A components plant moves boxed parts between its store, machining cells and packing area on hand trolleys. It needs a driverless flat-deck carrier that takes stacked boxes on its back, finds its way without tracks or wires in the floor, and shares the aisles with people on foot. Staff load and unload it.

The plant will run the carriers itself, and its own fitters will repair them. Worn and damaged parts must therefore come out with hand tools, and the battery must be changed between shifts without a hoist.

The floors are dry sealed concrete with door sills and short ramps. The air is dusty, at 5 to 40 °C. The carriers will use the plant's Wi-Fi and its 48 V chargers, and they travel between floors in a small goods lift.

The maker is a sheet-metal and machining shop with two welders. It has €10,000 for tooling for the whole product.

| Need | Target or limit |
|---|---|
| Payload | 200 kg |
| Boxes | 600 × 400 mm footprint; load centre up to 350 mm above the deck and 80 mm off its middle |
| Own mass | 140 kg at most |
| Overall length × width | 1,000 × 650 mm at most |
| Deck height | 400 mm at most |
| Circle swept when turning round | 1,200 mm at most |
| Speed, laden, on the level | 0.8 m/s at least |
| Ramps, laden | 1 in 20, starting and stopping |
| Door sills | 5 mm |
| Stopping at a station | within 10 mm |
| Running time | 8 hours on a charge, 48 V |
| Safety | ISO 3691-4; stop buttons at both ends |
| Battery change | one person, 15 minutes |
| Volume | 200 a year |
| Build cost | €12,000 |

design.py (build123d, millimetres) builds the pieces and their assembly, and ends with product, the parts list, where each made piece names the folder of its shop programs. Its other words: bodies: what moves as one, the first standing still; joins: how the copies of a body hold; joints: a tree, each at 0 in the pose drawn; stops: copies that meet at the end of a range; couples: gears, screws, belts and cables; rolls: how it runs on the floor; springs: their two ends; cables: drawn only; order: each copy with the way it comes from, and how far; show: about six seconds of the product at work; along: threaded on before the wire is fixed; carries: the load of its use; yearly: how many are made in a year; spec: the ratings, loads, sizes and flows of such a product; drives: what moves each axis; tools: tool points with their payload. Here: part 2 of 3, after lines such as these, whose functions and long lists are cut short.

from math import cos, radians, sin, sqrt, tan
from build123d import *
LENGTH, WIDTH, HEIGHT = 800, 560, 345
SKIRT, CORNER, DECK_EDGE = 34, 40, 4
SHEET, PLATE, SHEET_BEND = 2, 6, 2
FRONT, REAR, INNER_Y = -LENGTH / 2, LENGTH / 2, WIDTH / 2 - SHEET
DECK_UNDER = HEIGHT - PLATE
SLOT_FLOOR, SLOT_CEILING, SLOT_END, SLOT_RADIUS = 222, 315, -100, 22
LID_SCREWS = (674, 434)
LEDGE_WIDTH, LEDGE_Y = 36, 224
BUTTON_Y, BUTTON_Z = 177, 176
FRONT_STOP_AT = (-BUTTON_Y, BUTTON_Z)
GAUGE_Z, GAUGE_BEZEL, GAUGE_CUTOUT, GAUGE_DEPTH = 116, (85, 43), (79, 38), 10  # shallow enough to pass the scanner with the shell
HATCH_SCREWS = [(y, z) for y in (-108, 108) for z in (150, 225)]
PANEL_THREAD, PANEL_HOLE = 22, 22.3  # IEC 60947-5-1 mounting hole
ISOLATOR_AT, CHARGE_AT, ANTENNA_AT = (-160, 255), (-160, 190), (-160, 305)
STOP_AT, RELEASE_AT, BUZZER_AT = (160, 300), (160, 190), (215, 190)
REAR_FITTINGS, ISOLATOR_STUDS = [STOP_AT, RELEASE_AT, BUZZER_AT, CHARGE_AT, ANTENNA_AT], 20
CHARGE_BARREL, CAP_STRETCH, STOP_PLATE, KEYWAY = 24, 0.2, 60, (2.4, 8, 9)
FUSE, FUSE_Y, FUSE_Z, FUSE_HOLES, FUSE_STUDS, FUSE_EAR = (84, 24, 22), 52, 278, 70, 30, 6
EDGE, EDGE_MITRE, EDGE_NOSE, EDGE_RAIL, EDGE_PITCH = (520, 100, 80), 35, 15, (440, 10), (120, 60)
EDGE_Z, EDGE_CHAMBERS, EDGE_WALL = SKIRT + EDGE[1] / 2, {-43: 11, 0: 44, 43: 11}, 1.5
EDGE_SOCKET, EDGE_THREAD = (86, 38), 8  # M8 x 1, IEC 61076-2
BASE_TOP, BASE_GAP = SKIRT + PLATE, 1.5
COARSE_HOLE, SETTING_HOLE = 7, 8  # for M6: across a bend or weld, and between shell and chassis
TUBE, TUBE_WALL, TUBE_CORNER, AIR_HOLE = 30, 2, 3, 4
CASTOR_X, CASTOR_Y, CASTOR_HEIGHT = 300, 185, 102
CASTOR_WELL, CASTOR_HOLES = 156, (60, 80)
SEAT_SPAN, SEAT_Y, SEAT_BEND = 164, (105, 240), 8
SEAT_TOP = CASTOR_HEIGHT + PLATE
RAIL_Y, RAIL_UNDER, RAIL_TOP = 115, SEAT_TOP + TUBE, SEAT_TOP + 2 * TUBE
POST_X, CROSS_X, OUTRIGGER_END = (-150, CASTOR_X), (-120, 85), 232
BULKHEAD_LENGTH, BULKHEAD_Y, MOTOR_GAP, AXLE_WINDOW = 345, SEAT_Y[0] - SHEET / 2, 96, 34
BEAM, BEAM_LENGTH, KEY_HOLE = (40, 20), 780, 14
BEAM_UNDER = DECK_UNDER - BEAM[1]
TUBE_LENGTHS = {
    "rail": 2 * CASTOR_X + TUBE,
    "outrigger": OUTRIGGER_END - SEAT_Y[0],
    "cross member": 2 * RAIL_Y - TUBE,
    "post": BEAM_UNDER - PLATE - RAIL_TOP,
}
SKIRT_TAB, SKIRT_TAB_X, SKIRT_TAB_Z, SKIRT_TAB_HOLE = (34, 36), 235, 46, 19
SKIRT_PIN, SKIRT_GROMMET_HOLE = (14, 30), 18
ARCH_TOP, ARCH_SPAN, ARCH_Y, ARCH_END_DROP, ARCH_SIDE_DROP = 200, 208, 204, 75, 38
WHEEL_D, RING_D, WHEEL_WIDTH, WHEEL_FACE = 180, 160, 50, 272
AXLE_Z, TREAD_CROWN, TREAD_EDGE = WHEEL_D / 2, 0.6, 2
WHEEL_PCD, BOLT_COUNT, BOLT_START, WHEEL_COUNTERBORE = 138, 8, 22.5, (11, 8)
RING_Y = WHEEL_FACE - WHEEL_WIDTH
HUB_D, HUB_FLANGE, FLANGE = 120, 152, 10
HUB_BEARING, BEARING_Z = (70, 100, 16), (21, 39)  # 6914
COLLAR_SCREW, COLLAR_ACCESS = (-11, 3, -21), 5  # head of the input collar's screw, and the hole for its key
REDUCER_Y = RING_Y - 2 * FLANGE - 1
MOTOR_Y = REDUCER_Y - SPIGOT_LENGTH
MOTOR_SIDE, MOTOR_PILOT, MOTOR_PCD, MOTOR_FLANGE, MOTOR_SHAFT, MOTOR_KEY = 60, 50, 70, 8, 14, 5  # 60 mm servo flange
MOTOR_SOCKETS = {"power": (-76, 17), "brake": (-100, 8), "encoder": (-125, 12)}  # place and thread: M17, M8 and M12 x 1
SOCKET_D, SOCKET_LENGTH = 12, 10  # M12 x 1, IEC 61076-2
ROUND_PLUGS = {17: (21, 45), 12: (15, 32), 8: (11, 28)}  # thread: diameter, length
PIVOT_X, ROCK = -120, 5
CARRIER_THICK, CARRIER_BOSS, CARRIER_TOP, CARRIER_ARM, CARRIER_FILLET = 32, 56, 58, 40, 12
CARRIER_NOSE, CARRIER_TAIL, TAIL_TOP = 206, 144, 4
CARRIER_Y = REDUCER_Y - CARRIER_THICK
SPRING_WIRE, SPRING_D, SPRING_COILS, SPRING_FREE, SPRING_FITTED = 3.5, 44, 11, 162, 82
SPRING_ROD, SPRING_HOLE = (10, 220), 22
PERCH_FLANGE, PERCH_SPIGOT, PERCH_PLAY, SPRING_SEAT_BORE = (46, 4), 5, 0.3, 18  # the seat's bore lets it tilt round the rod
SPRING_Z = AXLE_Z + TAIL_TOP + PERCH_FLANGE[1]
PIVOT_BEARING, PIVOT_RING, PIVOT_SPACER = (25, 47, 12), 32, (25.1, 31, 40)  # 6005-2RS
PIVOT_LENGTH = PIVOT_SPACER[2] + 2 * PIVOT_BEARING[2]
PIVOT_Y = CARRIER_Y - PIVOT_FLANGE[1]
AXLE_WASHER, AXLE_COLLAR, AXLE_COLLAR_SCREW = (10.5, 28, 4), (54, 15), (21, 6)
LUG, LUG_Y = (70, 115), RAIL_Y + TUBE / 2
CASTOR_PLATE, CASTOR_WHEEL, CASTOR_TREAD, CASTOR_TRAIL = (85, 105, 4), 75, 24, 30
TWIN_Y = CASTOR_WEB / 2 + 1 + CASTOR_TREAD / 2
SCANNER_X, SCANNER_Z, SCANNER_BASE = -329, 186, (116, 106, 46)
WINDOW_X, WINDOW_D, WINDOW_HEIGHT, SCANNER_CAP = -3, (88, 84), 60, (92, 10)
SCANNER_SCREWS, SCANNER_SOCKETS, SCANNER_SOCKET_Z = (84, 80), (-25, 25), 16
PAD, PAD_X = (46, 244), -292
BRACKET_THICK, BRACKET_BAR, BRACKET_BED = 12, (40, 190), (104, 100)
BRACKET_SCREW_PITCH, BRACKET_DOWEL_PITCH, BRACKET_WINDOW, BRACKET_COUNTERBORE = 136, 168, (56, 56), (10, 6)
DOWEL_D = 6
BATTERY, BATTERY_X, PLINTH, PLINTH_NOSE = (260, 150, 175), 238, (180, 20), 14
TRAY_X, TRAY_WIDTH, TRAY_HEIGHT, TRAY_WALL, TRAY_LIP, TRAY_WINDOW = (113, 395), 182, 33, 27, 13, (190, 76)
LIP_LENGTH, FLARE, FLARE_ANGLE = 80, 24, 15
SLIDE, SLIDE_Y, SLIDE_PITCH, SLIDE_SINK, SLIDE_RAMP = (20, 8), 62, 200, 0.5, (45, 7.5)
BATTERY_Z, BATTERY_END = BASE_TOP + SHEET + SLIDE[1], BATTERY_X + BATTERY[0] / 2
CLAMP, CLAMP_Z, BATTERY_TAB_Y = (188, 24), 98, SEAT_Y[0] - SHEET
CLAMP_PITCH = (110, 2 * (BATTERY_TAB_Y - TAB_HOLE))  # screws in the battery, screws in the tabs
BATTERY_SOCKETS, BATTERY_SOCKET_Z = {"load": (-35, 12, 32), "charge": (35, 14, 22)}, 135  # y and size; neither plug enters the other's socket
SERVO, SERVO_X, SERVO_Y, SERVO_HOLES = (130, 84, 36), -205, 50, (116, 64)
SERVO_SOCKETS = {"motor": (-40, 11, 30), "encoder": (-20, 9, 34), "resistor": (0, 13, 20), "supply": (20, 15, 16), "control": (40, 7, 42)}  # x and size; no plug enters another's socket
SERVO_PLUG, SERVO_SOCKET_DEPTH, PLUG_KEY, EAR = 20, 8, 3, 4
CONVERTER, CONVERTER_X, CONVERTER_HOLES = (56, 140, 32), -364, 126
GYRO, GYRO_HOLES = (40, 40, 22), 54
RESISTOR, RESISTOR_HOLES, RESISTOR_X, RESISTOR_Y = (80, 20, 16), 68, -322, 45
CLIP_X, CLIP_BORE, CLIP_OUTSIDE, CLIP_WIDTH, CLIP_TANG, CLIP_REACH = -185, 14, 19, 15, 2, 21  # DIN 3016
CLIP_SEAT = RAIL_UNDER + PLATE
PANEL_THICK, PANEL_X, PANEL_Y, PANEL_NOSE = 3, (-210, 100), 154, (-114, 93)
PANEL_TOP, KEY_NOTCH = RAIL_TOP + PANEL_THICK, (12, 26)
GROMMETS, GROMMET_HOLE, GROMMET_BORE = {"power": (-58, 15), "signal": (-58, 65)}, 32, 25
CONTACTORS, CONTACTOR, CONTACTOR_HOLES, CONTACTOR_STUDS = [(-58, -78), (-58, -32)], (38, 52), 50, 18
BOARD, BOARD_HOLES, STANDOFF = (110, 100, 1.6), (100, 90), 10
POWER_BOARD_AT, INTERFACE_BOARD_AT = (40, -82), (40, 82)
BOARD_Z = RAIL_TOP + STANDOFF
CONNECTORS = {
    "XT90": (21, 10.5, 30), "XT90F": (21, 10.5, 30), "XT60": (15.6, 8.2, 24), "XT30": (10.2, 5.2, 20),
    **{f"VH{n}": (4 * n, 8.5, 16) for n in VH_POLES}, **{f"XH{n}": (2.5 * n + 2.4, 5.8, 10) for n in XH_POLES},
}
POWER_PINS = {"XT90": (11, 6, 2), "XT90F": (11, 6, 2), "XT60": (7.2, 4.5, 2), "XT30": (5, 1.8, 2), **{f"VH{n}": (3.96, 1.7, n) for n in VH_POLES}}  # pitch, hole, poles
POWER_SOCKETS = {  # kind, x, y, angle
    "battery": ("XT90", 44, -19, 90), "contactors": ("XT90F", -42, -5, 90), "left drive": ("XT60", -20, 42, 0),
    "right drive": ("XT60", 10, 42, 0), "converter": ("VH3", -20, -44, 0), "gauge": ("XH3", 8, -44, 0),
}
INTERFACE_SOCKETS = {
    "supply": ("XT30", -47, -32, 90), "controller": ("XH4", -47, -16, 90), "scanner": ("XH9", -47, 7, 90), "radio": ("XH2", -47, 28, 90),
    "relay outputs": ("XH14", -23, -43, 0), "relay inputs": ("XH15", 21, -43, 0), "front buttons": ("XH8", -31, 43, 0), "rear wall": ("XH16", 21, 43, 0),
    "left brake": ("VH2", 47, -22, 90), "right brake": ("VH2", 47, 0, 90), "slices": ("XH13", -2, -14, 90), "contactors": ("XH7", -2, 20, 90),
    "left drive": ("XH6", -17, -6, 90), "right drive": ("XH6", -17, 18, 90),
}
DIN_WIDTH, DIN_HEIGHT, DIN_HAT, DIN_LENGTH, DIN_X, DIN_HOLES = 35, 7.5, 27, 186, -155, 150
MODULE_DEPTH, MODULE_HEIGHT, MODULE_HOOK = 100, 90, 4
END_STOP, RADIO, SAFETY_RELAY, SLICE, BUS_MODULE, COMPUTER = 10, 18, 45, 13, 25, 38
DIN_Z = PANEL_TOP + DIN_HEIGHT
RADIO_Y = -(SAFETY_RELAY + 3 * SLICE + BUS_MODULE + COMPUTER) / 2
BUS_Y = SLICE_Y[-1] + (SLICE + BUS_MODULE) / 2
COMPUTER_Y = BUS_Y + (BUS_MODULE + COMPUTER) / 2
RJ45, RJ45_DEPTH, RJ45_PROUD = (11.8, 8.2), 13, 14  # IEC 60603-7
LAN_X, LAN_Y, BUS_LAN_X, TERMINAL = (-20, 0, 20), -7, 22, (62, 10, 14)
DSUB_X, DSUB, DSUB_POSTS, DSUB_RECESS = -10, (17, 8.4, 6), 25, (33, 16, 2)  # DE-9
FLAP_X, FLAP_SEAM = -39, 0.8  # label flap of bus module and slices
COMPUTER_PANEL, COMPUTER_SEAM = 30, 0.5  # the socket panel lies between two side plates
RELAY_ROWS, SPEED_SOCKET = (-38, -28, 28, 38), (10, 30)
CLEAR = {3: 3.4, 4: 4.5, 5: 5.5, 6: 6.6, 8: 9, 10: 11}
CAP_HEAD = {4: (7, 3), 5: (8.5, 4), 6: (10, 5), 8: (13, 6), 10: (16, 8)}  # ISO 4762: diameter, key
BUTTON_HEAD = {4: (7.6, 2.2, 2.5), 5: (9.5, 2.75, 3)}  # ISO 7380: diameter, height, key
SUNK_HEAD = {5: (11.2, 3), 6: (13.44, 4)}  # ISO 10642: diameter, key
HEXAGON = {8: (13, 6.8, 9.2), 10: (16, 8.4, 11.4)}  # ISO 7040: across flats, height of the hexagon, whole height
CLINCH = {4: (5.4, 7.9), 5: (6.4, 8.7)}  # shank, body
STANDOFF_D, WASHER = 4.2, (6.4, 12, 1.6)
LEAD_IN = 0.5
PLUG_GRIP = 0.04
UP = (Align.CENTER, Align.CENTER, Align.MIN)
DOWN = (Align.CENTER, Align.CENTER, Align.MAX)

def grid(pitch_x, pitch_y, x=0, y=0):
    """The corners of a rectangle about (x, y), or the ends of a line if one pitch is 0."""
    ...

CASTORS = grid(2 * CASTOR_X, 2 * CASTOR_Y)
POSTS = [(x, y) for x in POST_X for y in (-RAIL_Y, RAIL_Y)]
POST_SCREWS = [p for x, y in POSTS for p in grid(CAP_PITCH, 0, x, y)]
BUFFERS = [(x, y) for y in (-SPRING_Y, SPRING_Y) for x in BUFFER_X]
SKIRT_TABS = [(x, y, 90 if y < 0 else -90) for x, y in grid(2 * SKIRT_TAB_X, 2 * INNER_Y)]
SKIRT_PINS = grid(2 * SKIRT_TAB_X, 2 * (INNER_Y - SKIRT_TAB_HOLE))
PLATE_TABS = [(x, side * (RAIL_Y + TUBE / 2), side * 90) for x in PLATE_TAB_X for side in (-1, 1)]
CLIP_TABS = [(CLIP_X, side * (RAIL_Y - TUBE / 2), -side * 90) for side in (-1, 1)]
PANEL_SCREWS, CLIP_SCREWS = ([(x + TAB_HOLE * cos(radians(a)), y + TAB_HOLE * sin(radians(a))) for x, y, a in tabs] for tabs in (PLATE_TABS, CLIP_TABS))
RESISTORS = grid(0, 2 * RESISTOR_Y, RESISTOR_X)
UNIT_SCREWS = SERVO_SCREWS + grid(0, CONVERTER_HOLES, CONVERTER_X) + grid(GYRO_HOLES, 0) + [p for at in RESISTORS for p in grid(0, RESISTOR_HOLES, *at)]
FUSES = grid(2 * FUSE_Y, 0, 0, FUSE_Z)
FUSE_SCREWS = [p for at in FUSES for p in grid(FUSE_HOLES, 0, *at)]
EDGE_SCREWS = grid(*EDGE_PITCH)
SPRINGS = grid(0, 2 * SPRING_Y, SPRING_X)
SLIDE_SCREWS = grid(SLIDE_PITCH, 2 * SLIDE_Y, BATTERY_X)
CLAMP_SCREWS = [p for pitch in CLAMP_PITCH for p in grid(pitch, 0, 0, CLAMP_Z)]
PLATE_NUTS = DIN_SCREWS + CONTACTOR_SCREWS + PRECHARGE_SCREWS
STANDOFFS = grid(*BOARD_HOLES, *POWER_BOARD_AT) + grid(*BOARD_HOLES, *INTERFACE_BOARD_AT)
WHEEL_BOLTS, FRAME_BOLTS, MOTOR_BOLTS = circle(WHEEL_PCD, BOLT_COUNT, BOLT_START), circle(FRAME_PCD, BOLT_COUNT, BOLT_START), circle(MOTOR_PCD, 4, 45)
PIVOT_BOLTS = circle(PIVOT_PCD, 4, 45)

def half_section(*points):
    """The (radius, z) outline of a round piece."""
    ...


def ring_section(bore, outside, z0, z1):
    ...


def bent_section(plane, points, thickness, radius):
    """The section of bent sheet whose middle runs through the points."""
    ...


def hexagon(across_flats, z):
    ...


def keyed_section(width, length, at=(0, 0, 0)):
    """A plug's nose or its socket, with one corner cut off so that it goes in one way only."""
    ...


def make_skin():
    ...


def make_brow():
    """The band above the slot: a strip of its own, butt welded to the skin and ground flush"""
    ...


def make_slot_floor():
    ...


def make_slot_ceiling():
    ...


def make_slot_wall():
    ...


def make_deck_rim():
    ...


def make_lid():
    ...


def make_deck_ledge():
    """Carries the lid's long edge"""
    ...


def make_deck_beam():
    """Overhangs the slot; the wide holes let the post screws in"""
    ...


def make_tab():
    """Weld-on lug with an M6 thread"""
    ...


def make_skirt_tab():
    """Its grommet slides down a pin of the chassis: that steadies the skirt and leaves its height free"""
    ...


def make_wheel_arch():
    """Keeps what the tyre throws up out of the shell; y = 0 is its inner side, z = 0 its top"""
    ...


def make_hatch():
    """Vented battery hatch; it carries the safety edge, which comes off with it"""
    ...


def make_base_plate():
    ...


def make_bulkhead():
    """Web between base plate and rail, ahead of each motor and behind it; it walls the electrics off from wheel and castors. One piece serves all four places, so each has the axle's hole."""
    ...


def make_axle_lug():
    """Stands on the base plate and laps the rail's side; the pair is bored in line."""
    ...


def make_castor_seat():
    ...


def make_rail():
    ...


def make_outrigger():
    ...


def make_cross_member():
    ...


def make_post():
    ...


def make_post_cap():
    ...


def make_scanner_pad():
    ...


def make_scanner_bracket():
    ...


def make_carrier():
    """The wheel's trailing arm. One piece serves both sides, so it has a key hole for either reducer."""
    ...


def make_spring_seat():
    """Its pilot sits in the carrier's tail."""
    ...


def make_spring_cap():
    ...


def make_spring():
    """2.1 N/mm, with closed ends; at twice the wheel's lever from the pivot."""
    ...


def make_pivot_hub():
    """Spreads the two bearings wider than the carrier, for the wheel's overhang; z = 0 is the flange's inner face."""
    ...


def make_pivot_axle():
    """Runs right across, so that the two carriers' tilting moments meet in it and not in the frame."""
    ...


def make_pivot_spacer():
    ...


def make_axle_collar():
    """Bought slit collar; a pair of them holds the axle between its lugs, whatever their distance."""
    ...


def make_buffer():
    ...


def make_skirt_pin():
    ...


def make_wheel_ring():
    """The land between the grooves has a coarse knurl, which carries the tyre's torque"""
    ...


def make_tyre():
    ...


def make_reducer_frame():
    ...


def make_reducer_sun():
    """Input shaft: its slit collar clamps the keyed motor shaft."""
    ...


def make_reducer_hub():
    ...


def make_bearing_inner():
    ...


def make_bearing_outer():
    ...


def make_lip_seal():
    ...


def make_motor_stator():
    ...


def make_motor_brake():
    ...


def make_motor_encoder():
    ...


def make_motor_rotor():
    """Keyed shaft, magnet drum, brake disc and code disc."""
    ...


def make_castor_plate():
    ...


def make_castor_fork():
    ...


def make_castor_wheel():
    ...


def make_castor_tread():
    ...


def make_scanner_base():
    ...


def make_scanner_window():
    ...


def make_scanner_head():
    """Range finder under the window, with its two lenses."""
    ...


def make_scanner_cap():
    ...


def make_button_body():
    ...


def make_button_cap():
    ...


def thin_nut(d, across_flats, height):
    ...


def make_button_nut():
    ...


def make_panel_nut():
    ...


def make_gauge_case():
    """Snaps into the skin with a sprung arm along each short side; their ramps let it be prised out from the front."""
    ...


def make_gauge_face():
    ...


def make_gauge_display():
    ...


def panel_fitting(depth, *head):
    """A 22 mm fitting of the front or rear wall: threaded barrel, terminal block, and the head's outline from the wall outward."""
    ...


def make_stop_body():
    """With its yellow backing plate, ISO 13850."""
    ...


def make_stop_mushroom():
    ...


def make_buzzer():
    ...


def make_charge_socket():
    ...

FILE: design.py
def make_charge_cap():
    """Rubber, stretched over the socket's barrel."""
    bore = (CHARGE_BARREL - CAP_STRETCH) / 2
    with BuildPart() as cap:
        revolve(half_section((bore, 4), (14.5, 4), (14.5, 14), (13, 15), (0, 15), (0, 12), (bore, 12)))
    return cap.part


def make_release_switch():
    """Its key, which the service staff keep, springs back when it is let go and comes out only there."""
    with BuildPart() as switch:
        add(panel_fitting(40, (14.5, 0), (14.5, 7), (11, 10), (7, 10), (7, 11), (0, 11)))
        with Locations((0, 0, 11)):
            Box(*KEYWAY, align=DOWN, mode=Mode.SUBTRACT)
    return switch.part


def make_edge_rail():
    """Hollow back of the safety edge, with its threads and its socket; a push lays its ends against the skin."""
    length, depth = EDGE_RAIL
    with BuildPart() as rail:
        Box(length, EDGE[1], depth, align=UP)
        for y, width in EDGE_CHAMBERS.items():
            with Locations((0, y, depth / 2)):
                Box(length, width, depth - 2 * EDGE_WALL, mode=Mode.SUBTRACT)
        with Locations(*EDGE_SCREWS):
            Cylinder(5 / 2, depth - 1, align=UP, mode=Mode.SUBTRACT)
        with Locations(EDGE_SOCKET):
            Cylinder(EDGE_THREAD / 2, SHEET + SOCKET_LENGTH, align=DOWN)
    return rail.part


def make_edge_profile():
    """Foam bumper at the height of feet and pallets, with contact strips under its face and both mitres. It gives 50 before the isolator's key meets a wall."""
    length, height, reach = EDGE
    face = length / 2 - reach * tan(radians(EDGE_MITRE))
    with BuildPart() as profile:
        with BuildSketch(Plane.XZ):
            Polygon((-length / 2, 0), (length / 2, 0), (face, reach), (-face, reach), align=None)
        extrude(amount=height / 2, both=True)
        fillet(profile.edges().group_by(Axis.Z)[-1], EDGE_NOSE)
        Box(EDGE_RAIL[0], height, EDGE_RAIL[1], align=UP, mode=Mode.SUBTRACT)
    return profile.part


def make_antenna():
    return panel_fitting(18, (23, 0), (22, 9), (16, 14), (0, 15))


def make_isolator():
    """Goes in from behind; its nut and key are outside. The upper studs switch the load, the lower ones the charge socket."""
    with BuildPart() as isolator:
        revolve(half_section((0, -42), (22, -42), (22, -SHEET), (PANEL_THREAD / 2, -SHEET), (PANEL_THREAD / 2, 12), (0, 12)))
        with Locations((0, 0, 12)):
            Box(8, 8, 10, align=DOWN, mode=Mode.SUBTRACT)
        with Locations(*[(x, y, -42) for x, y in grid(ISOLATOR_STUDS, ISOLATOR_STUDS)]):
            Cylinder(4, 10, align=DOWN)
    return isolator.part


def make_isolator_key():
    with BuildPart() as key:
        Box(8 + PLUG_GRIP, 8 + PLUG_GRIP, 10, align=DOWN)
        Cylinder(9, 5, align=UP)
        with BuildSketch(Plane.XY.offset(5)):
            SlotOverall(44, 8, rotation=90)
        extrude(amount=14)
    return key.part


# Battery


def make_battery_tray():
    """The floor runs out to the hatch as a sill. The walls flare wider than the hatch; the lips, which flare too, take the plinth once the battery lies flat."""
    y, low, high, flat = (TRAY_WIDTH + SHEET) / 2, SHEET / 2, TRAY_HEIGHT - SHEET / 2, TRAY_WIDTH / 2 - SHEET_BEND - SHEET
    lip, rise = TRAY_WIDTH / 2 + SHEET - TRAY_LIP, FLARE * tan(radians(FLARE_ANGLE))
    start, sill = (x - BATTERY_X for x in TRAY_X)
    lip_end, wall_end = start + LIP_LENGTH, sill - FLARE - 5
    with BuildPart() as tray:
        extrude(bent_section(Plane.YZ.offset(start), [(-lip, high), (-y, high), (-y, low), (y, low), (y, high), (lip, high)], SHEET, SHEET_BEND), amount=wall_end - start, dir=(1, 0, 0))
        with Locations((lip_end, 0, TRAY_WALL)):
            Box(sill - lip_end, 2 * TRAY_WIDTH, TRAY_HEIGHT, align=(Align.MIN, Align.CENTER, Align.MIN), mode=Mode.SUBTRACT)
        with Locations((wall_end, 0)):
            Box(sill - wall_end, 2 * flat, SHEET, align=(Align.MIN, Align.CENTER, Align.MIN))
        for side in (-1, 1):
            wall = [(wall_end, side * y), (wall_end + 4, side * y), (wall_end + 4 + FLARE, side * (y + rise))]
            extrude(bent_section(Plane.XY.offset(TRAY_WALL), wall, SHEET, SHEET_BEND), amount=TRAY_WALL - 3 * SHEET, dir=(0, 0, -1))
            tongue = [(lip_end, high), (lip_end + 4, high), (lip_end + 4 + FLARE, high + rise)]
            extrude(bent_section(Plane.XZ.offset(-side * lip), tongue, SHEET, SHEET_BEND), amount=flat - lip, dir=(0, side, 0))
        with BuildSketch():
            RectangleRounded(*TRAY_WINDOW, 12)
            with Locations(*grid(SLIDE_PITCH, 2 * SLIDE_Y)):
                Circle(CLEAR[5] / 2)
        extrude(amount=SHEET, mode=Mode.SUBTRACT)
    return tray.part


def make_battery_slide():
    """Ramps down to the sill; the screw heads lie below the sliding face."""
    (start, sill), (width, height) = (x - BATTERY_X for x in TRAY_X), SLIDE
    with BuildPart() as slide:
        with BuildSketch(Plane.XZ):
            Polygon((start, 0), (sill, 0), (sill, height - SLIDE_RAMP[1]), (sill - SLIDE_RAMP[0], height), (start, height), align=None)
        extrude(amount=width / 2, both=True)
        with Locations(Plane.XY.offset(height)), Locations(*grid(SLIDE_PITCH, 0)):
            CounterSinkHole(CLEAR[5] / 2, SUNK_HEAD[5][0] / 2 + SLIDE_SINK, counter_sink_angle=90)
    return slide.part


def make_battery_clamp():
    """A bar across the battery's end, whose forks are screwed to a tab on each bulkhead; all four screws face the hatch."""
    with BuildPart() as clamp:
        with BuildSketch():
            RectangleRounded(*CLAMP, 3)
            with Locations(*grid(CLAMP_PITCH[0], 0)):
                Circle(COARSE_HOLE / 2, mode=Mode.SUBTRACT)
            with Locations(*grid(CLAMP[0], 0)):
                SlotCenterToCenter(CLAMP[0] - CLAMP_PITCH[1] + 1, COARSE_HOLE, mode=Mode.SUBTRACT)
        extrude(amount=PLATE)
    return clamp.part


def make_battery():
    """Steel case with a tapered plinth that runs under the tray's lips, a pull, and load and charge sockets."""
    end = BATTERY[0] / 2
    with BuildPart() as battery:
        with Locations((PLINTH_NOSE / 2, 0)):
            Box(BATTERY[0] - PLINTH_NOSE, *PLINTH, align=UP)
        extrude(battery.faces().sort_by(Axis.X)[0], amount=PLINTH_NOSE, taper=FLARE_ANGLE)
        with Locations((0, 0, PLINTH[1] / 2)):
            Box(*BATTERY[:2], BATTERY[2] - PLINTH[1] / 2, align=UP)
        fillet(battery.edges().filter_by(Axis.X).group_by(Axis.Z)[-1], 6)
        for y, *size in BATTERY_SOCKETS.values():
            with Locations((end + 9, y, BATTERY_SOCKET_Z)):
                Box(18, size[1] + 6, 34, align=DOWN)
            extrude(keyed_section(*size, (end + 9, y, BATTERY_SOCKET_Z)), amount=-16, mode=Mode.SUBTRACT)
        with Locations((end + 12, 0, 70)):
            Box(24, 100, 10)
            with Locations((-3, 0, 0)):
                Box(18, 84, 10, mode=Mode.SUBTRACT)
        with Locations(Plane.YZ.offset(end)), Locations(*grid(CLAMP_PITCH[0], 0, 0, CLAMP_Z - BATTERY_Z)):
            Hole(6 / 2, 14)
    return battery.part


def make_battery_plug(name):
    _, width, length = BATTERY_SOCKETS[name]
    with BuildPart() as plug:
        extrude(keyed_section(width + PLUG_GRIP, length), amount=-16)
        with BuildSketch():
            RectangleRounded(16, length + 4, 3)
        extrude(amount=28)
    return plug.part


# Electrics


def make_electrical_plate():
    side = [(PANEL_X[1], PANEL_Y), (PANEL_NOSE[0], PANEL_Y), PANEL_NOSE, (PANEL_X[0], PANEL_NOSE[1])]
    with BuildPart() as plate:
        with BuildSketch():
            Polygon(*side, *[(x, -y) for x, y in reversed(side)], align=None)
            fillet(vertices(), 5)
            with Locations(*grid(0, 2 * PANEL_NOSE[1], CLIP_X)):  # lets a key down to the clip screws
                RectangleRounded(*KEY_NOTCH, 4, mode=Mode.SUBTRACT)
        extrude(amount=PANEL_THICK)
        for points, d in ((PANEL_SCREWS, COARSE_HOLE), (GROMMETS.values(), GROMMET_HOLE), (PLATE_NUTS, CLINCH[4][0]), (STANDOFFS, STANDOFF_D)):
            with Locations(*points):
                Hole(d / 2)
    return plate.part


def bare_board(sockets):
    with BuildPart() as board:
        with BuildSketch():
            Rectangle(*BOARD[:2])
            with Locations(*grid(*BOARD_HOLES)):
                Circle(3.2 / 2, mode=Mode.SUBTRACT)
            for kind, x, y, angle in sockets.values():
                if kind in POWER_PINS:
                    pitch, d, poles = POWER_PINS[kind]
                    with Locations(Location((x, y), angle)), GridLocations(pitch, 0, poles, 1):
                        Circle(d / 2, mode=Mode.SUBTRACT)
        extrude(amount=BOARD[2])
    return board.part


def make_power_board():
    return bare_board(POWER_SOCKETS)


def make_interface_board():
    return bare_board(INTERFACE_SOCKETS)


def make_connector(kind):
    length, width, height = CONNECTORS[kind]
    with BuildPart() as connector:
        Box(length, width, height, align=UP)
        chamfer(connector.edges().filter_by(Axis.Z).group_by(Axis.X)[-1], width / 4)
    return connector.part


def make_grommet(bore, hole, sheet):
    inside, groove, lip = bore / 2, hole / 2, hole / 2 + 2
    with BuildPart() as grommet:
        revolve(half_section((inside, -2), (groove, -2), (groove + 0.8, 0), (groove, 0), (groove, sheet), (lip, sheet), (lip - 1, sheet + 2.5), (inside, sheet + 2.5)))
    return grommet.part


def make_cable_clip():
    """Rubber-lined clip that holds a motor lead and its encoder lead, so that neither flexes at its terminal."""
    with BuildPart() as clip:
        with BuildSketch(Plane.XZ):
            with Locations((CLIP_REACH, 0)):
                Rectangle(CLIP_REACH + CLIP_WIDTH / 2, CLIP_TANG, align=(Align.MAX, Align.MIN))
            with Locations((CLIP_REACH, CLIP_TANG - CLIP_OUTSIDE / 2)):
                Circle(CLIP_OUTSIDE / 2)
                Circle(CLIP_BORE / 2, mode=Mode.SUBTRACT)
        extrude(amount=CLIP_WIDTH / 2, both=True)
        Hole(CLEAR[6] / 2)
    return clip.part


def make_servo_drive():
    length, width, height = SERVO
    with BuildPart() as drive:
        Box(length, width, EAR, align=UP)
        Box(length - 30, width, height, align=UP)
        with Locations(*grid(0, width)), Locations((0, 0, height)), GridLocations(8, 0, 11, 1):
            Box(4, 24, height - 10, align=DOWN, mode=Mode.SUBTRACT)
        for x, *size in SERVO_SOCKETS.values():
            extrude(keyed_section(*size, (x, 0, height)), amount=-SERVO_SOCKET_DEPTH, mode=Mode.SUBTRACT)
        with Locations(*grid(*SERVO_HOLES)):
            Hole(CLEAR[4] / 2)
    return drive.part


def keyed_plug(width, length):
    with BuildPart() as plug:
        extrude(keyed_section(width + PLUG_GRIP, length), amount=SERVO_PLUG)
        chamfer(plug.edges().group_by(Axis.Z)[0], LEAD_IN)
    return plug.part


def make_servo_plug(name):
    return keyed_plug(*SERVO_SOCKETS[name][1:])


def make_speed_plug():
    """Takes the leads of both encoders, so that they can't be swapped."""
    return keyed_plug(*SPEED_SOCKET)


def make_resistor():
    """Wire-wound, in a ribbed aluminium case."""
    length, width, height = RESISTOR
    with BuildPart() as resistor:
        Box(length, width, EAR, align=UP)
        Box(length - 24, width, height, align=UP)
        with Locations(*[(0, y, z) for y in (-width / 2, width / 2) for z in (7, 12)]):
            Box(length, 4, 2, mode=Mode.SUBTRACT)
        with Locations(*grid(RESISTOR_HOLES, 0)):
            Hole(CLEAR[4] / 2)
    return resistor.part


def make_converter():
    length, width, height = CONVERTER
    with BuildPart() as converter:
        Box(length, width, EAR, align=UP)
        Box(length, width - 30, height - 8, align=UP)
        with Locations((0, 0, height)):
            Box(14, 76, 8, align=DOWN)
            with Locations(*grid(40, 0)), GridLocations(6, 0, 3, 1):
                Box(2, width - 30, 8, align=DOWN)
        with Locations(*grid(0, CONVERTER_HOLES)):
            Hole(CLEAR[4] / 2)
    return converter.part


def make_gyro():
    with BuildPart() as gyro:
        with BuildSketch():
            RectangleRounded(GYRO_HOLES + 12, GYRO[1], 5)
        extrude(amount=EAR)
        Box(*GYRO, align=UP)
        with Locations(*grid(GYRO_HOLES, 0)):
            Hole(CLEAR[4] / 2)
    return gyro.part


def make_fuse():
    """Bolt-down fuse in a holder with two M4 inserts."""
    with BuildPart() as holder:
        Box(*FUSE[:2], FUSE_EAR, align=UP)
        Box(FUSE[0] - 30, FUSE[1], FUSE[2] - 10, align=UP)
        Box(FUSE_STUDS - 12, 12, FUSE[2] - 4, align=UP)
        with Locations(*grid(FUSE_STUDS, 0)):
            Cylinder(4, FUSE[2], align=UP)
        with Locations(*grid(FUSE_HOLES, 0)):
            Hole(4 / 2)
    return holder.part


def make_contactor():
    with BuildPart() as contactor:
        with BuildSketch():
            SlotOverall(CONTACTOR_HOLES + 14, 20)
        extrude(amount=EAR)
        Cylinder(CONTACTOR[0] / 2, CONTACTOR[1], align=UP)
        Box(3, 30, CONTACTOR[1] + 10, align=UP)
        with Locations(*grid(CONTACTOR_STUDS, 0)):
            Cylinder(4, CONTACTOR[1] + 8, align=UP)
        with Locations(*grid(CONTACTOR_HOLES, 0)):
            Hole(CLEAR[4] / 2)
    return contactor.part


def make_round_plug(thread):
    r, length = ROUND_PLUGS[thread][0] / 2, ROUND_PLUGS[thread][1]
    with BuildPart() as plug:
        revolve(half_section((thread / 2, 0), (r, 0), (r, 12), (r - 1, 13), (r - 1, length - 8), (0.6 * r, length), (0, length), (0, 9), (thread / 2, 9)))
    return plug.part


def make_network_plug():
    with BuildPart() as plug:
        Box(RJ45[0] + PLUG_GRIP, RJ45[1], RJ45_DEPTH, align=DOWN)
        Box(RJ45[0] + 1, RJ45[1] + 1, RJ45_PROUD, align=UP)
        chamfer(plug.edges().group_by(Axis.Z)[-1], 1.5)
    return plug.part


def make_bus_plug():
    with BuildPart() as plug:
        with BuildSketch(Plane.XZ):
            Polygon((-15.5, 0), (15.5, 0), (15.5, 14), (6, 28), (-6, 28), (-15.5, 14), align=None)
        extrude(amount=7.5, both=True)
        Box(DSUB[0], DSUB[1] - PLUG_GRIP, DSUB[2], align=UP, mode=Mode.SUBTRACT)
        with Locations(*grid(DSUB_POSTS, 0)):
            Cylinder(2.8, DSUB[2], align=UP, mode=Mode.SUBTRACT)
    return plug.part


# Controller; z = 0 is the top of the rail


def make_din_rail():
    x, low, high = (DIN_HAT - 1) / 2, 0.5 - DIN_HEIGHT, -0.5
    with BuildPart() as rail:
        extrude(bent_section(Plane.XZ, [(-DIN_WIDTH / 2, high), (-x, high), (-x, low), (x, low), (x, high), (DIN_WIDTH / 2, high)], 1, 0.8), amount=DIN_LENGTH / 2, both=True)
        with Locations(*grid(0, DIN_HOLES)):
            Hole(CLEAR[4] / 2)
    return rail.part


def module_section(depth=MODULE_DEPTH, height=MODULE_HEIGHT, edge=4):
    """Side view of a module."""
    with BuildSketch(Plane.XZ) as section:
        with Locations((0, -MODULE_HOOK)):
            Rectangle(depth, height + MODULE_HOOK, align=(Align.CENTER, Align.MIN))
        chamfer(section.vertices().group_by(Axis.Y)[-1], edge)
        Rectangle(DIN_WIDTH, 1, align=(Align.CENTER, Align.MAX), mode=Mode.SUBTRACT)
        Rectangle(DIN_WIDTH - 4, MODULE_HOOK, align=(Align.CENTER, Align.MAX), mode=Mode.SUBTRACT)
    return section.sketch


def make_computer():
    with BuildPart() as computer:
        extrude(module_section(edge=2), amount=COMPUTER / 2, both=True)
        with Locations(*[(0, COMPUTER / 2, 8 + 5 * k) for k in range(16) if k not in (7, 8)]):  # ribs, with a plain band between them
            Box(MODULE_DEPTH, 8, 2.5, mode=Mode.SUBTRACT)
        with Locations(*grid(0, COMPUTER_PANEL, 0, -2)):  # seams of the side plates
            with Locations((0, 0, MODULE_HEIGHT)):
                Box(MODULE_DEPTH, COMPUTER_SEAM, 2 * COMPUTER_SEAM, mode=Mode.SUBTRACT)
            with Locations((MODULE_DEPTH / 2, 0, 0)):
                Box(2 * COMPUTER_SEAM, COMPUTER_SEAM, MODULE_HEIGHT, align=UP, mode=Mode.SUBTRACT)
        with Locations((0, 0, MODULE_HEIGHT)):
            with Locations(*[(x, LAN_Y) for x in LAN_X]):
                Box(*RJ45, RJ45_DEPTH, align=DOWN, mode=Mode.SUBTRACT)
            with Locations(*[(x, 9) for x in LAN_X], (-38, 2)):  # USB-A
                Box(12.5, 5.1, 9, align=DOWN, mode=Mode.SUBTRACT)
            with Locations((35, -9), (35, -2), (42, -4)):  # lamps and power key
                Cylinder(1.8, 2)
        with Locations((MODULE_DEPTH / 2, -3, 62)):  # video socket
            Box(10, 8, 17)
            Box(2, 12.5, 31)
            with Locations(*[Location((0, 0, z), (0, 90, 0)) for z in (-DSUB_POSTS / 2, DSUB_POSTS / 2)]):
                Cylinder(2.4, 6, align=UP)
        with Locations(*[Location((MODULE_DEPTH / 2, -3, z), (0, 90, 0)) for z in (8, 83)]):  # cover screws
            Cylinder(2, 1.6)
        with Locations((MODULE_DEPTH / 2, -3, 28)):  # supply terminal
            Box(18, 9, 14)
    return computer.part


def vent_slots():
    with BuildSketch(Plane.XZ) as slots:
        with Locations(*[(x, 42) for x in (-MODULE_DEPTH / 2, MODULE_DEPTH / 2)]), GridLocations(0, 5, 1, 14):
            Rectangle(4, 2)
    return slots.sketch


def release_loop():
    """The pull of a module's rail latch."""
    with BuildSketch(Plane.XY.offset(-2)) as loop:
        with Locations((MODULE_DEPTH / 2 + 3, 0)):
            RectangleRounded(10, 10, 1.5)
            Rectangle(4, 6, mode=Mode.SUBTRACT)
    return loop.sketch


def make_bus_module():
    with BuildPart() as module:
        extrude(module_section(), amount=BUS_MODULE / 2, both=True)
        extrude(vent_slots(), amount=BUS_MODULE / 2 - 3, both=True, mode=Mode.SUBTRACT)
        extrude(release_loop(), amount=2)
        with Locations((0, 0, MODULE_HEIGHT)):
            with Locations((DSUB_X, 0)):
                Box(*DSUB_RECESS, align=DOWN, mode=Mode.SUBTRACT)
                with Locations((0, 0, -DSUB_RECESS[2])):
                    Box(*DSUB, align=UP)
                    with Locations(*grid(DSUB_POSTS, 0)):
                        Cylinder(2.4, DSUB[2], align=UP)
            with Locations((BUS_LAN_X, 0)):
                Box(*RJ45, RJ45_DEPTH, align=DOWN, mode=Mode.SUBTRACT)
            with Locations((38, -4)):  # mini USB
                Box(7, 3.2, 6, align=DOWN, mode=Mode.SUBTRACT)
            with Locations(*grid(4, 7, -33)):  # lamps
                Box(1.5, 2.5, 1, align=DOWN, mode=Mode.SUBTRACT)
            with Locations((FLAP_X, 0)):
                Box(FLAP_SEAM, BUS_MODULE, 1, align=DOWN, mode=Mode.SUBTRACT)
    return module.part


def make_slice():
    with BuildPart() as module:
        extrude(module_section(), amount=SLICE / 2, both=True)
        extrude(vent_slots(), amount=SLICE / 2 - 2, both=True, mode=Mode.SUBTRACT)
        extrude(release_loop(), amount=2)
        with Locations((FLAP_X, 0, MODULE_HEIGHT)):
            Box(FLAP_SEAM, SLICE, 1, align=DOWN, mode=Mode.SUBTRACT)
    return module.part


def make_slice_terminal():
    with BuildPart() as terminal:
        Box(*TERMINAL, align=UP)
        with Locations((0, 2, TERMINAL[2])), GridLocations(3.5, 0, 16, 1):
            Box(2.4, 2.4, 6, align=DOWN, mode=Mode.SUBTRACT)
    return terminal.part


def make_slice_pushers():
    with BuildPart() as pushers:
        Box(TERMINAL[0] - 4, 3, 1, align=UP)
        with GridLocations(3.5, 0, 16, 1):
            Box(2.6, 3, 2.5, align=UP)
    return pushers.part


def make_safety_relay():
    with BuildPart() as relay:
        extrude(module_section(), amount=SAFETY_RELAY / 2, both=True)
        with Locations(*[(x, 0, MODULE_HEIGHT) for x in RELAY_ROWS]), GridLocations(0, 5, 1, 8):
            Hole(1.6, 4)
        extrude(keyed_section(*SPEED_SOCKET, (0, 0, MODULE_HEIGHT)), amount=-SERVO_SOCKET_DEPTH, mode=Mode.SUBTRACT)
    return relay.part


def make_radio():
    with BuildPart() as radio:
        extrude(module_section(edge=2), amount=RADIO / 2, both=True)
        with Locations((LAN_X[0], 0, MODULE_HEIGHT)):
            Box(*RJ45, RJ45_DEPTH, align=DOWN, mode=Mode.SUBTRACT)
        with Locations((10, 0, MODULE_HEIGHT)):  # antenna socket
            Cylinder(3.2, 9, align=UP)
        with Locations((34, 0, MODULE_HEIGHT)):  # supply terminal
            Box(9, 12, 9, align=UP)
    return radio.part


def make_end_stop():
    """Its screw bears on the rail's floor and draws the hooks up under the lips."""
    with BuildPart() as stop:
        extrude(module_section(50, 32, 9), amount=END_STOP / 2, both=True)
        with Locations((0, 0, 32)):
            CounterBoreHole(4 / 2, 3.7, 20)
    return stop.part


# Standard fasteners


def shank(d, length):
    return [(0, -length), (d / 2 - d / 10, -length), (d / 2, d / 10 - length)]


def make_cap_screw(d, length):
    head, key = CAP_HEAD[d]
    with BuildPart() as screw:
        revolve(half_section(*shank(d, length), (d / 2, 0), (head / 2, 0), (head / 2, 0.9 * d), (head / 2 - d / 10, d), (0, d)))
        extrude(hexagon(key, d), amount=-0.55 * d, mode=Mode.SUBTRACT)
    return screw.part


def make_button_screw(d, length):
    head, height, key = BUTTON_HEAD[d]
    with BuildPart() as screw:
        revolve(half_section(*shank(d, length), (d / 2, 0), (head / 2, 0), (head / 2, 0.15 * height), (0.45 * head, 0.4 * height), (0.62 * key, height), (0, height)))
        extrude(hexagon(key, height), amount=-0.6 * height, mode=Mode.SUBTRACT)
    return screw.part


def make_sunk_screw(d, length):
    head, key = SUNK_HEAD[d]
    with BuildPart() as screw:
        revolve(half_section(*shank(d, length), (d / 2, (d - head) / 2), (head / 2, 0), (0, 0)))
        extrude(hexagon(key, 0), amount=-0.44 * d, mode=Mode.SUBTRACT)
    return screw.part


def make_board_screw():
    with BuildPart() as screw:
        revolve(half_section(*shank(3, 6), (1.5, 0), (2.8, 0), (2.8, 1.1), (1.6, 2.4), (0, 2.4)))
        with Locations((0, 0, 2.4)), PolarLocations(0, 2, angular_range=180):
            Box(3, 0.7, 1.4, align=DOWN, mode=Mode.SUBTRACT)
    return screw.part


def make_lock_nut(d):
    flats, body, height = HEXAGON[d]
    with BuildPart() as nut:
        add(thin_nut(d, flats, body))
        revolve(half_section((d / 2, body), (0.47 * flats, body), (0.4 * flats, height), (d / 2, height)))
    return nut.part


def make_spring_rod():
    """A hexagon bolt, threaded up to its head; the nut starts on it while the spring is still free."""
    d, length = SPRING_ROD
    with BuildPart() as rod:
        add(thin_nut(d, HEXAGON[d][0], 0.64 * d))
        revolve(half_section(*shank(d, length), (d / 2, 0.64 * d), (0, 0.64 * d)))
    return rod.part


def make_clinch_nut(d):
    neck, body = CLINCH[d]
    with BuildPart() as nut:
        revolve(half_section((d / 2, -0.9), (neck / 2, -0.9), (neck / 2, 0), (body / 2, 0), (body / 2, 2), (d / 2, 2)))
    return nut.part


def make_standoff():
    with BuildPart() as standoff:
        revolve(ring_section(3, STANDOFF_D, 0, STANDOFF))
    return standoff.part


def make_plain_ring(bore, outside, thickness):
    """A washer, or one ring of a pivot bearing."""
    with BuildPart() as ring:
        revolve(ring_section(bore, outside, 0, thickness))
    return ring.part


def make_dowel():
    with BuildPart() as dowel:
        Cylinder(DOWEL_D / 2, 14, align=UP)
        chamfer(dowel.edges().filter_by(GeomType.CIRCLE), 0.6)
    return dowel.part


# Places

FLIP = Rot(180, 0, 0)
SIDES = [Rot(0, 0, 180), Rot(0, 0, 0)]  # left, right


def spots(points, z, turn=Rot(0, 0, 0)):
    return [Pos(x, y, z) * turn for x, y in points]


def in_modules(places):
    return [side * place for side in SIDES for place in places]


def on_axle(y, points=((0, 0),), turn=Rot(0, 0, 0)):
    """Places on both axles, y from the middle, with z pointing outward and y up."""
    return in_modules([upright(0, y) * Pos(*point) * turn for point in points])


def on_pivot(y, points=((0, 0),), turn=Rot(0, 0, 0)):
    """Places on both ends of the pivot axle, y from the middle, with z pointing outward and y up."""
    return [Pos(PIVOT_X, 0) * place for place in on_axle(y, points, turn)]


def upright(x, y, z=AXLE_Z):
    """A place with x pointing forward, y up and z to the right."""
    return Plane((x, y, z), x_dir=(-1, 0, 0), z_dir=(0, 1, 0)).location


def on_front(y, z, out=0):
    return Plane((FRONT - out, y, z), x_dir=(0, -1, 0), z_dir=(-1, 0, 0)).location


def on_rear(y, z, out=0):
    return Plane((REAR + out, y, z), x_dir=(0, 1, 0), z_dir=(1, 0, 0)).location


def on_motors(name):
    return [motor * Location((MOTOR_SIDE / 2 + PLUG_SEAT, 0, MOTOR_SOCKETS[name][0]), (0, 90, 0)) for motor in MOTORS]


def on_servos(name):
    return spots(grid(0, 2 * SERVO_Y, SERVO_X + SERVO_SOCKETS[name][0]), BASE_TOP + SERVO[2] - SERVO_SOCKET_DEPTH)


def on_scanner(k):
    return Location((SCANNER_X + SCANNER_BASE[0] / 2 + PLUG_SEAT, SCANNER_SOCKETS[k], SCANNER_Z + SCANNER_SOCKET_Z), (0, 90, 0))


def on_boards(kind):
    boards = ((POWER_BOARD_AT, POWER_SOCKETS), (INTERFACE_BOARD_AT, INTERFACE_SOCKETS))
    return [Location((at[0] + x, at[1] + y, BOARD_Z + BOARD[2]), (0, 0, a)) for at, sockets in boards for k, x, y, a in sockets.values() if k == kind]


MOTORS = [place * Rot(0, 0, a) for place, a in zip(on_axle(MOTOR_Y), (180, 0))]  # both with their sockets to the front
CASTOR_WHEELS = [Location((x + CASTOR_TRAIL, y + dy, CASTOR_WHEEL / 2), (90, 0, 0)) for x, y in CASTORS for dy in (-TWIN_Y, TWIN_Y)]
CASTOR_BOLTS = [p for at in CASTORS for p in grid(*CASTOR_HOLES, *at)]
SCANNER_TOP, MODULE_TOP = SCANNER_Z + SCANNER_BASE[2], DIN_Z + MODULE_HEIGHT
PLUG_SEAT, EDGE_PLUG_AT = SOCKET_LENGTH - 8, (EDGE_SOCKET[0], EDGE_Z + EDGE_SOCKET[1])
SPRING_TOP = SPRING_Z + SPRING_FITTED + PERCH_FLANGE[1]
LAN_PLUGS = [(DIN_X + x, COMPUTER_Y + LAN_Y) for x in LAN_X] + [(DIN_X + LAN_X[0], RADIO_Y), (DIN_X + BUS_LAN_X, BUS_Y)]
AXLE_COLLARS = [upright(PIVOT_X, y) for y in (-LUG_Y - PLATE - AXLE_COLLAR[1], LUG_Y + PLATE)]
PIVOT_BEARINGS = on_pivot(PIVOT_Y, [(0, 0, 0), (0, 0, PIVOT_LENGTH - PIVOT_BEARING[2])])

if __name__ == "__main__":
    tab, seat, rail, outrigger, cross, post, cap = make_tab(), make_castor_seat(), make_rail(), make_outrigger(), make_cross_member(), make_post(), make_post_cap()
    ledge, beam, button_cap, panel_nut = make_deck_ledge(), make_deck_beam(), make_button_cap(), make_panel_nut()
    m6x10, m4x10, m4x8, m12_plug, fuse, resistor = make_cap_screw(6, 10), make_cap_screw(4, 10), make_button_screw(4, 8), make_round_plug(SOCKET_D), make_fuse(), make_resistor()

    def at(places, piece):
        return [place * piece for place in places]

    assembly = Compound(children=[
        Location((0, 0, SKIRT)) * make_base_plate(),  # Base plate-1
        *at([Location((x, y / CASTOR_Y * sum(SEAT_Y) / 2, BASE_TOP), (0, 0, 180 * (y < 0))) for x, y in CASTORS], seat),  # Castor seat
        *at([upright(PIVOT_X, y) for y in (-LUG_Y - PLATE, LUG_Y)], make_axle_lug()),  # Axle lug
        *at([upright(0, y - SHEET / 2, BASE_TOP) if rear else Location((0, y + SHEET / 2, BASE_TOP), (90, 0, 0)) for rear in (False, True) for y in (-BULKHEAD_Y, BULKHEAD_Y)], make_bulkhead()),  # Bulkhead

        *at(spots(grid(2 * CASTOR_X, SEAT_Y[0] + OUTRIGGER_END), SEAT_TOP + TUBE / 2, Rot(0, 0, 90)), outrigger),  # Outrigger
        *at(spots(grid(0, 2 * RAIL_Y), RAIL_TOP - TUBE / 2), rail),  # Rail
        *at(spots([(x, 0) for x in CROSS_X], RAIL_TOP - TUBE / 2, Rot(0, 0, 90)), cross),  # Cross member
        *at(spots(POSTS, RAIL_TOP + TUBE_LENGTHS["post"] / 2, Rot(0, 90, 0)), post),  # Post
        *at(spots(POSTS, BEAM_UNDER - PLATE), cap),  # Post cap
        *at([Location((x, y, RAIL_TOP - PLATE), (0, 0, a)) for x, y, a in PLATE_TABS], tab),  # Plate tab
        *at([Location((x, y, RAIL_UNDER), (0, 0, a)) for x, y, a in CLIP_TABS], tab),  # Clip tab
        *at([Plane((BATTERY_END, side * BATTERY_TAB_Y, CLAMP_Z), x_dir=(0, -side, 0), z_dir=(-1, 0, 0)).location for side in (-1, 1)], tab),  # Battery tab
        Location((PAD_X, 0, RAIL_TOP)) * make_scanner_pad(),  # Scanner pad-1
        *at(spots(grid(0, BRACKET_DOWEL_PITCH, PAD_X), RAIL_TOP), make_dowel()),  # Dowel
        *at(spots(SKIRT_PINS, BASE_TOP), make_skirt_pin()),  # Skirt pin

        Location((0, 0, 0)) * make_skin(),  # Skin-1
        Location((0, 0, SLOT_FLOOR - SHEET)) * make_slot_floor(),  # Slot floor-1
        Location((0, 0, SLOT_FLOOR)) * make_slot_wall(),  # Slot wall-1
        Location((0, 0, SLOT_CEILING)) * make_slot_ceiling(),  # Slot ceiling-1
        Location((0, 0, 0)) * make_brow(),  # Brow-1
        Location((0, 0, DECK_UNDER)) * make_deck_rim(),  # Deck rim-1
        *at(in_modules(spots([(0, LEDGE_Y)], DECK_UNDER - PLATE)), ledge),  # Deck ledge
        *at(spots(grid(0, 2 * RAIL_Y), BEAM_UNDER + BEAM[1] / 2), beam),  # Deck beam
        *at(in_modules(spots([(0, ARCH_Y)], ARCH_TOP)), make_wheel_arch()),  # Wheel arch
        *at([Location((x, y, SKIRT_TAB_Z), (0, 0, a)) for x, y, a in SKIRT_TABS], make_skirt_tab()),  # Skirt tab
        *at(spots(SKIRT_PINS, SKIRT_TAB_Z), make_grommet(SKIRT_PIN[0], SKIRT_GROMMET_HOLE, SHEET)),  # Skirt grommet
        *at(spots(POST_SCREWS, BEAM_UNDER + TUBE_WALL), make_plain_ring(*WASHER)),  # Post washer
        *at(spots(POST_SCREWS, BEAM_UNDER + TUBE_WALL + WASHER[2]), m6x10),  # Post screw
        Location((0, 0, DECK_UNDER)) * make_lid(),  # Lid-1
        *at(spots(grid(*LID_SCREWS), HEIGHT), make_sunk_screw(6, 12)),  # Lid screw
        on_rear(0, SKIRT) * make_hatch(),  # Hatch-1
        *at([on_rear(y, z, -SHEET) * FLIP for y, z in HATCH_SCREWS], make_clinch_nut(5)),  # Hatch nut
        *at([on_rear(y, z, SHEET) for y, z in HATCH_SCREWS], make_button_screw(5, 8)),  # Hatch screw

        on_front(BUTTON_Y, BUTTON_Z) * make_button_body(),  # Button body-1
        on_front(BUTTON_Y, BUTTON_Z) * button_cap,  # Start cap-1
        on_front(BUTTON_Y, BUTTON_Z, -SHEET) * FLIP * make_button_nut(),  # Button nut-1
        on_front(0, GAUGE_Z) * make_gauge_case(),  # Gauge case-1
        on_front(0, GAUGE_Z, 2) * make_gauge_face(),  # Gauge face-1
        on_front(0, GAUGE_Z, 2) * make_gauge_display(),  # Gauge display-1
        *at([on_rear(*STOP_AT), on_front(*FRONT_STOP_AT)], make_stop_body()),  # Emergency stop
        *at([on_rear(*STOP_AT, 16), on_front(*FRONT_STOP_AT, 16)], make_stop_mushroom()),  # Stop mushroom
        on_rear(*BUZZER_AT) * make_buzzer(),  # Buzzer-1
        on_rear(*CHARGE_AT) * make_charge_socket(),  # Charge socket-1
        on_rear(*CHARGE_AT) * make_charge_cap(),  # Charge cap-1
        on_rear(*RELEASE_AT) * make_release_switch(),  # Release switch-1
        on_rear(*ANTENNA_AT) * make_antenna(),  # Antenna-1
        on_rear(*ISOLATOR_AT) * make_isolator(),  # Isolator-1
        on_rear(*ISOLATOR_AT, 12) * make_isolator_key(),  # Isolator key-1
        *at([on_rear(*p, -SHEET) * FLIP for p in REAR_FITTINGS] + [on_rear(*ISOLATOR_AT), on_front(*FRONT_STOP_AT, -SHEET) * FLIP], panel_nut),  # Panel nut
        on_rear(*FUSES[0], -SHEET) * FLIP * fuse,  # Main fuse-1
        on_rear(*FUSES[1], -SHEET) * FLIP * fuse,  # Charge fuse-1
        *at([on_rear(*p) for p in FUSE_SCREWS], m4x8),  # Fuse screw
        on_rear(0, EDGE_Z, SHEET) * make_edge_rail(),  # Edge rail-1
        on_rear(0, EDGE_Z, SHEET) * make_edge_profile(),  # Safety edge-1
        *at([on_rear(y, EDGE_Z + z) * FLIP for y, z in EDGE_SCREWS], make_button_screw(5, 10)),  # Edge screw
        on_rear(*EDGE_PLUG_AT, -PLUG_SEAT) * FLIP * make_round_plug(EDGE_THREAD),  # Edge plug-1

        Location((SCANNER_X, 0, SCANNER_Z - BRACKET_THICK)) * make_scanner_bracket(),  # Scanner bracket-1
        Location((SCANNER_X, 0, SCANNER_Z)) * make_scanner_base(),  # Scanner base-1
        Location((SCANNER_X + WINDOW_X, 0, SCANNER_TOP)) * make_scanner_window(),  # Scanner window-1
        Location((SCANNER_X + WINDOW_X, 0, SCANNER_TOP)) * make_scanner_head(),  # Scanner head-1
        Location((SCANNER_X + WINDOW_X, 0, SCANNER_TOP + WINDOW_HEIGHT)) * make_scanner_cap(),  # Scanner cap-1
        *at(spots(grid(*SCANNER_SCREWS, SCANNER_X), SCANNER_Z - BRACKET_THICK + BRACKET_COUNTERBORE[1], FLIP), make_cap_screw(5, 12)),  # Scanner screw
        *at(spots(grid(0, BRACKET_SCREW_PITCH, PAD_X), SCANNER_Z), make_cap_screw(6, 20)),  # Bracket screw
        on_scanner(1) * m12_plug,  # Scanner plug-1
        on_scanner(0) * m12_plug,  # Scanner network plug-1

        *at(spots(CASTORS, CASTOR_HEIGHT), make_castor_plate()),  # Castor plate
        *at(spots(CASTORS, CASTOR_HEIGHT), make_castor_fork()),  # Castor fork
        *at(CASTOR_WHEELS, make_castor_wheel()),  # Castor wheel
        *at(CASTOR_WHEELS, make_castor_tread()),  # Castor tread
        *at(spots(CASTOR_BOLTS, CASTOR_HEIGHT - CASTOR_PLATE[2], FLIP), make_cap_screw(8, 20)),  # Castor screw
        *at(spots(CASTOR_BOLTS, SEAT_TOP), make_lock_nut(8)),  # Castor nut

        *at(spots(BUFFERS, BASE_TOP), make_buffer()),  # Buffer
        upright(PIVOT_X, 0) * make_pivot_axle(),  # Pivot axle-1
        *at(AXLE_COLLARS, make_axle_collar()),  # Axle collar
        *at([collar * Location((*AXLE_COLLAR_SCREW, AXLE_COLLAR[1] / 2), (-90, 0, 0)) for collar in AXLE_COLLARS], make_cap_screw(6, 16)),  # Axle collar screw
        *at(on_pivot(PIVOT_Y), make_pivot_hub()),  # Pivot hub
        *at(PIVOT_BEARINGS, make_plain_ring(PIVOT_BEARING[0], PIVOT_RING, PIVOT_BEARING[2])),  # Pivot bearing inner
        *at(PIVOT_BEARINGS, make_plain_ring(PIVOT_RING, *PIVOT_BEARING[1:])),  # Pivot bearing outer
        *at(on_pivot(PIVOT_Y + PIVOT_BEARING[2]), make_pivot_spacer()),  # Pivot spacer
        *at(on_pivot(PIVOT_Y + PIVOT_LENGTH), make_plain_ring(*AXLE_WASHER)),  # Axle washer
        *at(on_pivot(PIVOT_Y + PIVOT_LENGTH + AXLE_WASHER[2]), make_cap_screw(10, 25)),  # Axle screw
        *at(on_pivot(REDUCER_Y, PIVOT_BOLTS), make_cap_screw(6, 45)),  # Pivot screw
        *at([upright(0, y) for y in (-CARRIER_Y, REDUCER_Y)], make_carrier()),  # Carrier
        *at(spots(SPRINGS, SKIRT, FLIP), make_spring_rod()),  # Spring rod
        *at(spots(SPRINGS, AXLE_Z + TAIL_TOP), make_spring_seat()),  # Spring seat
        *at(spots(SPRINGS, SPRING_Z), make_spring()),  # Spring
        *at(spots(SPRINGS, SPRING_TOP, FLIP), make_spring_cap()),  # Spring cap
        *at(spots(SPRINGS, SPRING_TOP), make_lock_nut(SPRING_ROD[0])),  # Spring nut
        *at(on_axle(REDUCER_Y), make_reducer_frame()),  # Reducer frame
        *at(on_axle(REDUCER_Y), make_reducer_sun()),  # Reducer sun
        *at(on_axle(REDUCER_Y, [COLLAR_SCREW], Rot(-90, 0, 0)), m4x10),  # Collar screw
        *at(on_axle(REDUCER_Y), make_reducer_hub()),  # Reducer hub
        *at(on_axle(REDUCER_Y, [(0, 0, z) for z in BEARING_Z]), make_bearing_inner()),  # Hub bearing inner
        *at(on_axle(REDUCER_Y, [(0, 0, z) for z in BEARING_Z]), make_bearing_outer()),  # Hub bearing outer
        *at(on_axle(REDUCER_Y + FLANGE + 2), make_lip_seal()),  # Lip seal
        *at(on_axle(REDUCER_Y - CARRIER_THICK, FRAME_BOLTS, FLIP), make_cap_screw(6, 40)),  # Reducer screw
        *at(MOTORS, make_motor_stator()),  # Motor stator
        *at(MOTORS, make_motor_brake()),  # Motor brake
        *at(MOTORS, make_motor_encoder()),  # Motor encoder
        *at(on_axle(MOTOR_Y), make_motor_rotor()),  # Motor rotor
        *at(on_axle(MOTOR_Y - MOTOR_FLANGE, MOTOR_BOLTS, FLIP), make_cap_screw(5, 16)),  # Motor screw
        *at(on_motors("power"), make_round_plug(MOTOR_SOCKETS["power"][1])),  # Motor plug
        *at(on_motors("brake"), make_round_plug(MOTOR_SOCKETS["brake"][1])),  # Brake plug
        *at(on_motors("encoder"), m12_plug),  # Encoder plug
        *at(on_axle(RING_Y), make_wheel_ring()),  # Wheel ring
        *at(on_axle(RING_Y + WHEEL_WIDTH / 2), make_tyre()),  # Tyre
        *at(on_axle(WHEEL_FACE - WHEEL_COUNTERBORE[1], WHEEL_BOLTS), make_cap_screw(6, 50)),  # Wheel screw

        Location((BATTERY_X, 0, BASE_TOP)) * make_battery_tray(),  # Battery tray-1
        *at(spots(grid(0, 2 * SLIDE_Y, BATTERY_X), BASE_TOP + SHEET), make_battery_slide()),  # Battery slide
        *at(spots(SLIDE_SCREWS, BATTERY_Z - SLIDE_SINK), make_sunk_screw(5, 16)),  # Slide screw
        Location((BATTERY_X, 0, BATTERY_Z)) * make_battery(),  # Battery-1
        Location((BATTERY_END + 9, BATTERY_SOCKETS["load"][0], BATTERY_Z + BATTERY_SOCKET_Z)) * make_battery_plug("load"),  # Battery plug-1
        Location((BATTERY_END + 9, BATTERY_SOCKETS["charge"][0], BATTERY_Z + BATTERY_SOCKET_Z)) * make_battery_plug("charge"),  # Charge plug-1
        on_rear(0, CLAMP_Z, BATTERY_END - REAR) * make_battery_clamp(),  # Battery clamp-1
        *at([on_rear(y, z, BATTERY_END + PLATE - REAR) for y, z in CLAMP_SCREWS], make_cap_screw(6, 12)),  # Clamp screw

        *at(spots(grid(0, 2 * SERVO_Y, SERVO_X), BASE_TOP), make_servo_drive()),  # Servo drive
        *at(on_servos("supply"), make_servo_plug("supply")),  # Servo plug
        *at(on_servos("motor"), make_servo_plug("motor")),  # Phase plug
        *at(on_servos("encoder"), make_servo_plug("encoder")),  # Feedback plug
        *at(on_servos("resistor"), make_servo_plug("resistor")),  # Resistor plug
        *at(on_servos("control"), make_servo_plug("control")),  # Control plug
        *at(spots(RESISTORS, BASE_TOP, Rot(0, 0, 90)), resistor),  # Braking resistor
        Location((CONVERTER_X, 0, BASE_TOP)) * make_converter(),  # Converter-1
        Location((0, 0, BASE_TOP)) * make_gyro(),  # Gyro-1
        *at(spots(UNIT_SCREWS, BASE_TOP + EAR), m4x10),  # Unit screw
        *at([Location((*p, CLIP_SEAT), (0, 0, a)) for p, (_, _, a) in zip(CLIP_SCREWS, CLIP_TABS)], make_cable_clip()),  # Cable clip
        *at(spots(CLIP_SCREWS, CLIP_SEAT + CLIP_TANG), make_cap_screw(6, 8)),  # Clip screw

        Location((0, 0, RAIL_TOP)) * make_electrical_plate(),  # Electrical plate-1
        *at(spots(PANEL_SCREWS, PANEL_TOP), m6x10),  # Plate screw
        *at(spots(PLATE_NUTS, RAIL_TOP, FLIP), make_clinch_nut(4)),  # Plate nut
        *at(spots(STANDOFFS, RAIL_TOP), make_standoff()),  # Standoff
        *at(spots(GROMMETS.values(), RAIL_TOP), make_grommet(GROMMET_BORE, GROMMET_HOLE, PANEL_THICK)),  # Grommet
        Location((*POWER_BOARD_AT, BOARD_Z)) * make_power_board(),  # Power board-1
        Location((*INTERFACE_BOARD_AT, BOARD_Z)) * make_interface_board(),  # Interface board-1
        *at(spots(STANDOFFS, BOARD_Z + BOARD[2]), make_board_screw()),  # Board screw
        *at(on_boards("XT90"), make_connector("XT90")),  # Connector XT90
        *at(on_boards("XT90F"), make_connector("XT90F")),  # Connector XT90F
        *at(on_boards("XT60"), make_connector("XT60")),  # Connector XT60
        *at(on_boards("XT30"), make_connector("XT30")),  # Connector XT30
        *at(on_boards("VH2"), make_connector("VH2")),  # Connector VH2
        *at(on_boards("VH3"), make_connector("VH3")),  # Connector VH3
        *at(on_boards("XH2"), make_connector("XH2")),  # Connector XH2
        *at(on_boards("XH3"), make_connector("XH3")),  # Connector XH3
        *at(on_boards("XH4"), make_connector("XH4")),  # Connector XH4
        *at(on_boards("XH6"), make_connector("XH6")),  # Connector XH6
        *at(on_boards("XH7"), make_connector("XH7")),  # Connector XH7
        *at(on_boards("XH8"), make_connector("XH8")),  # Connector XH8
        *at(on_boards("XH9"), make_connector("XH9")),  # Connector XH9
        *at(on_boards("XH13"), make_connector("XH13")),  # Connector XH13
        *at(on_boards("XH14"), make_connector("XH14")),  # Connector XH14
        *at(on_boards("XH15"), make_connector("XH15")),  # Connector XH15
        *at(on_boards("XH16"), make_connector("XH16")),  # Connector XH16
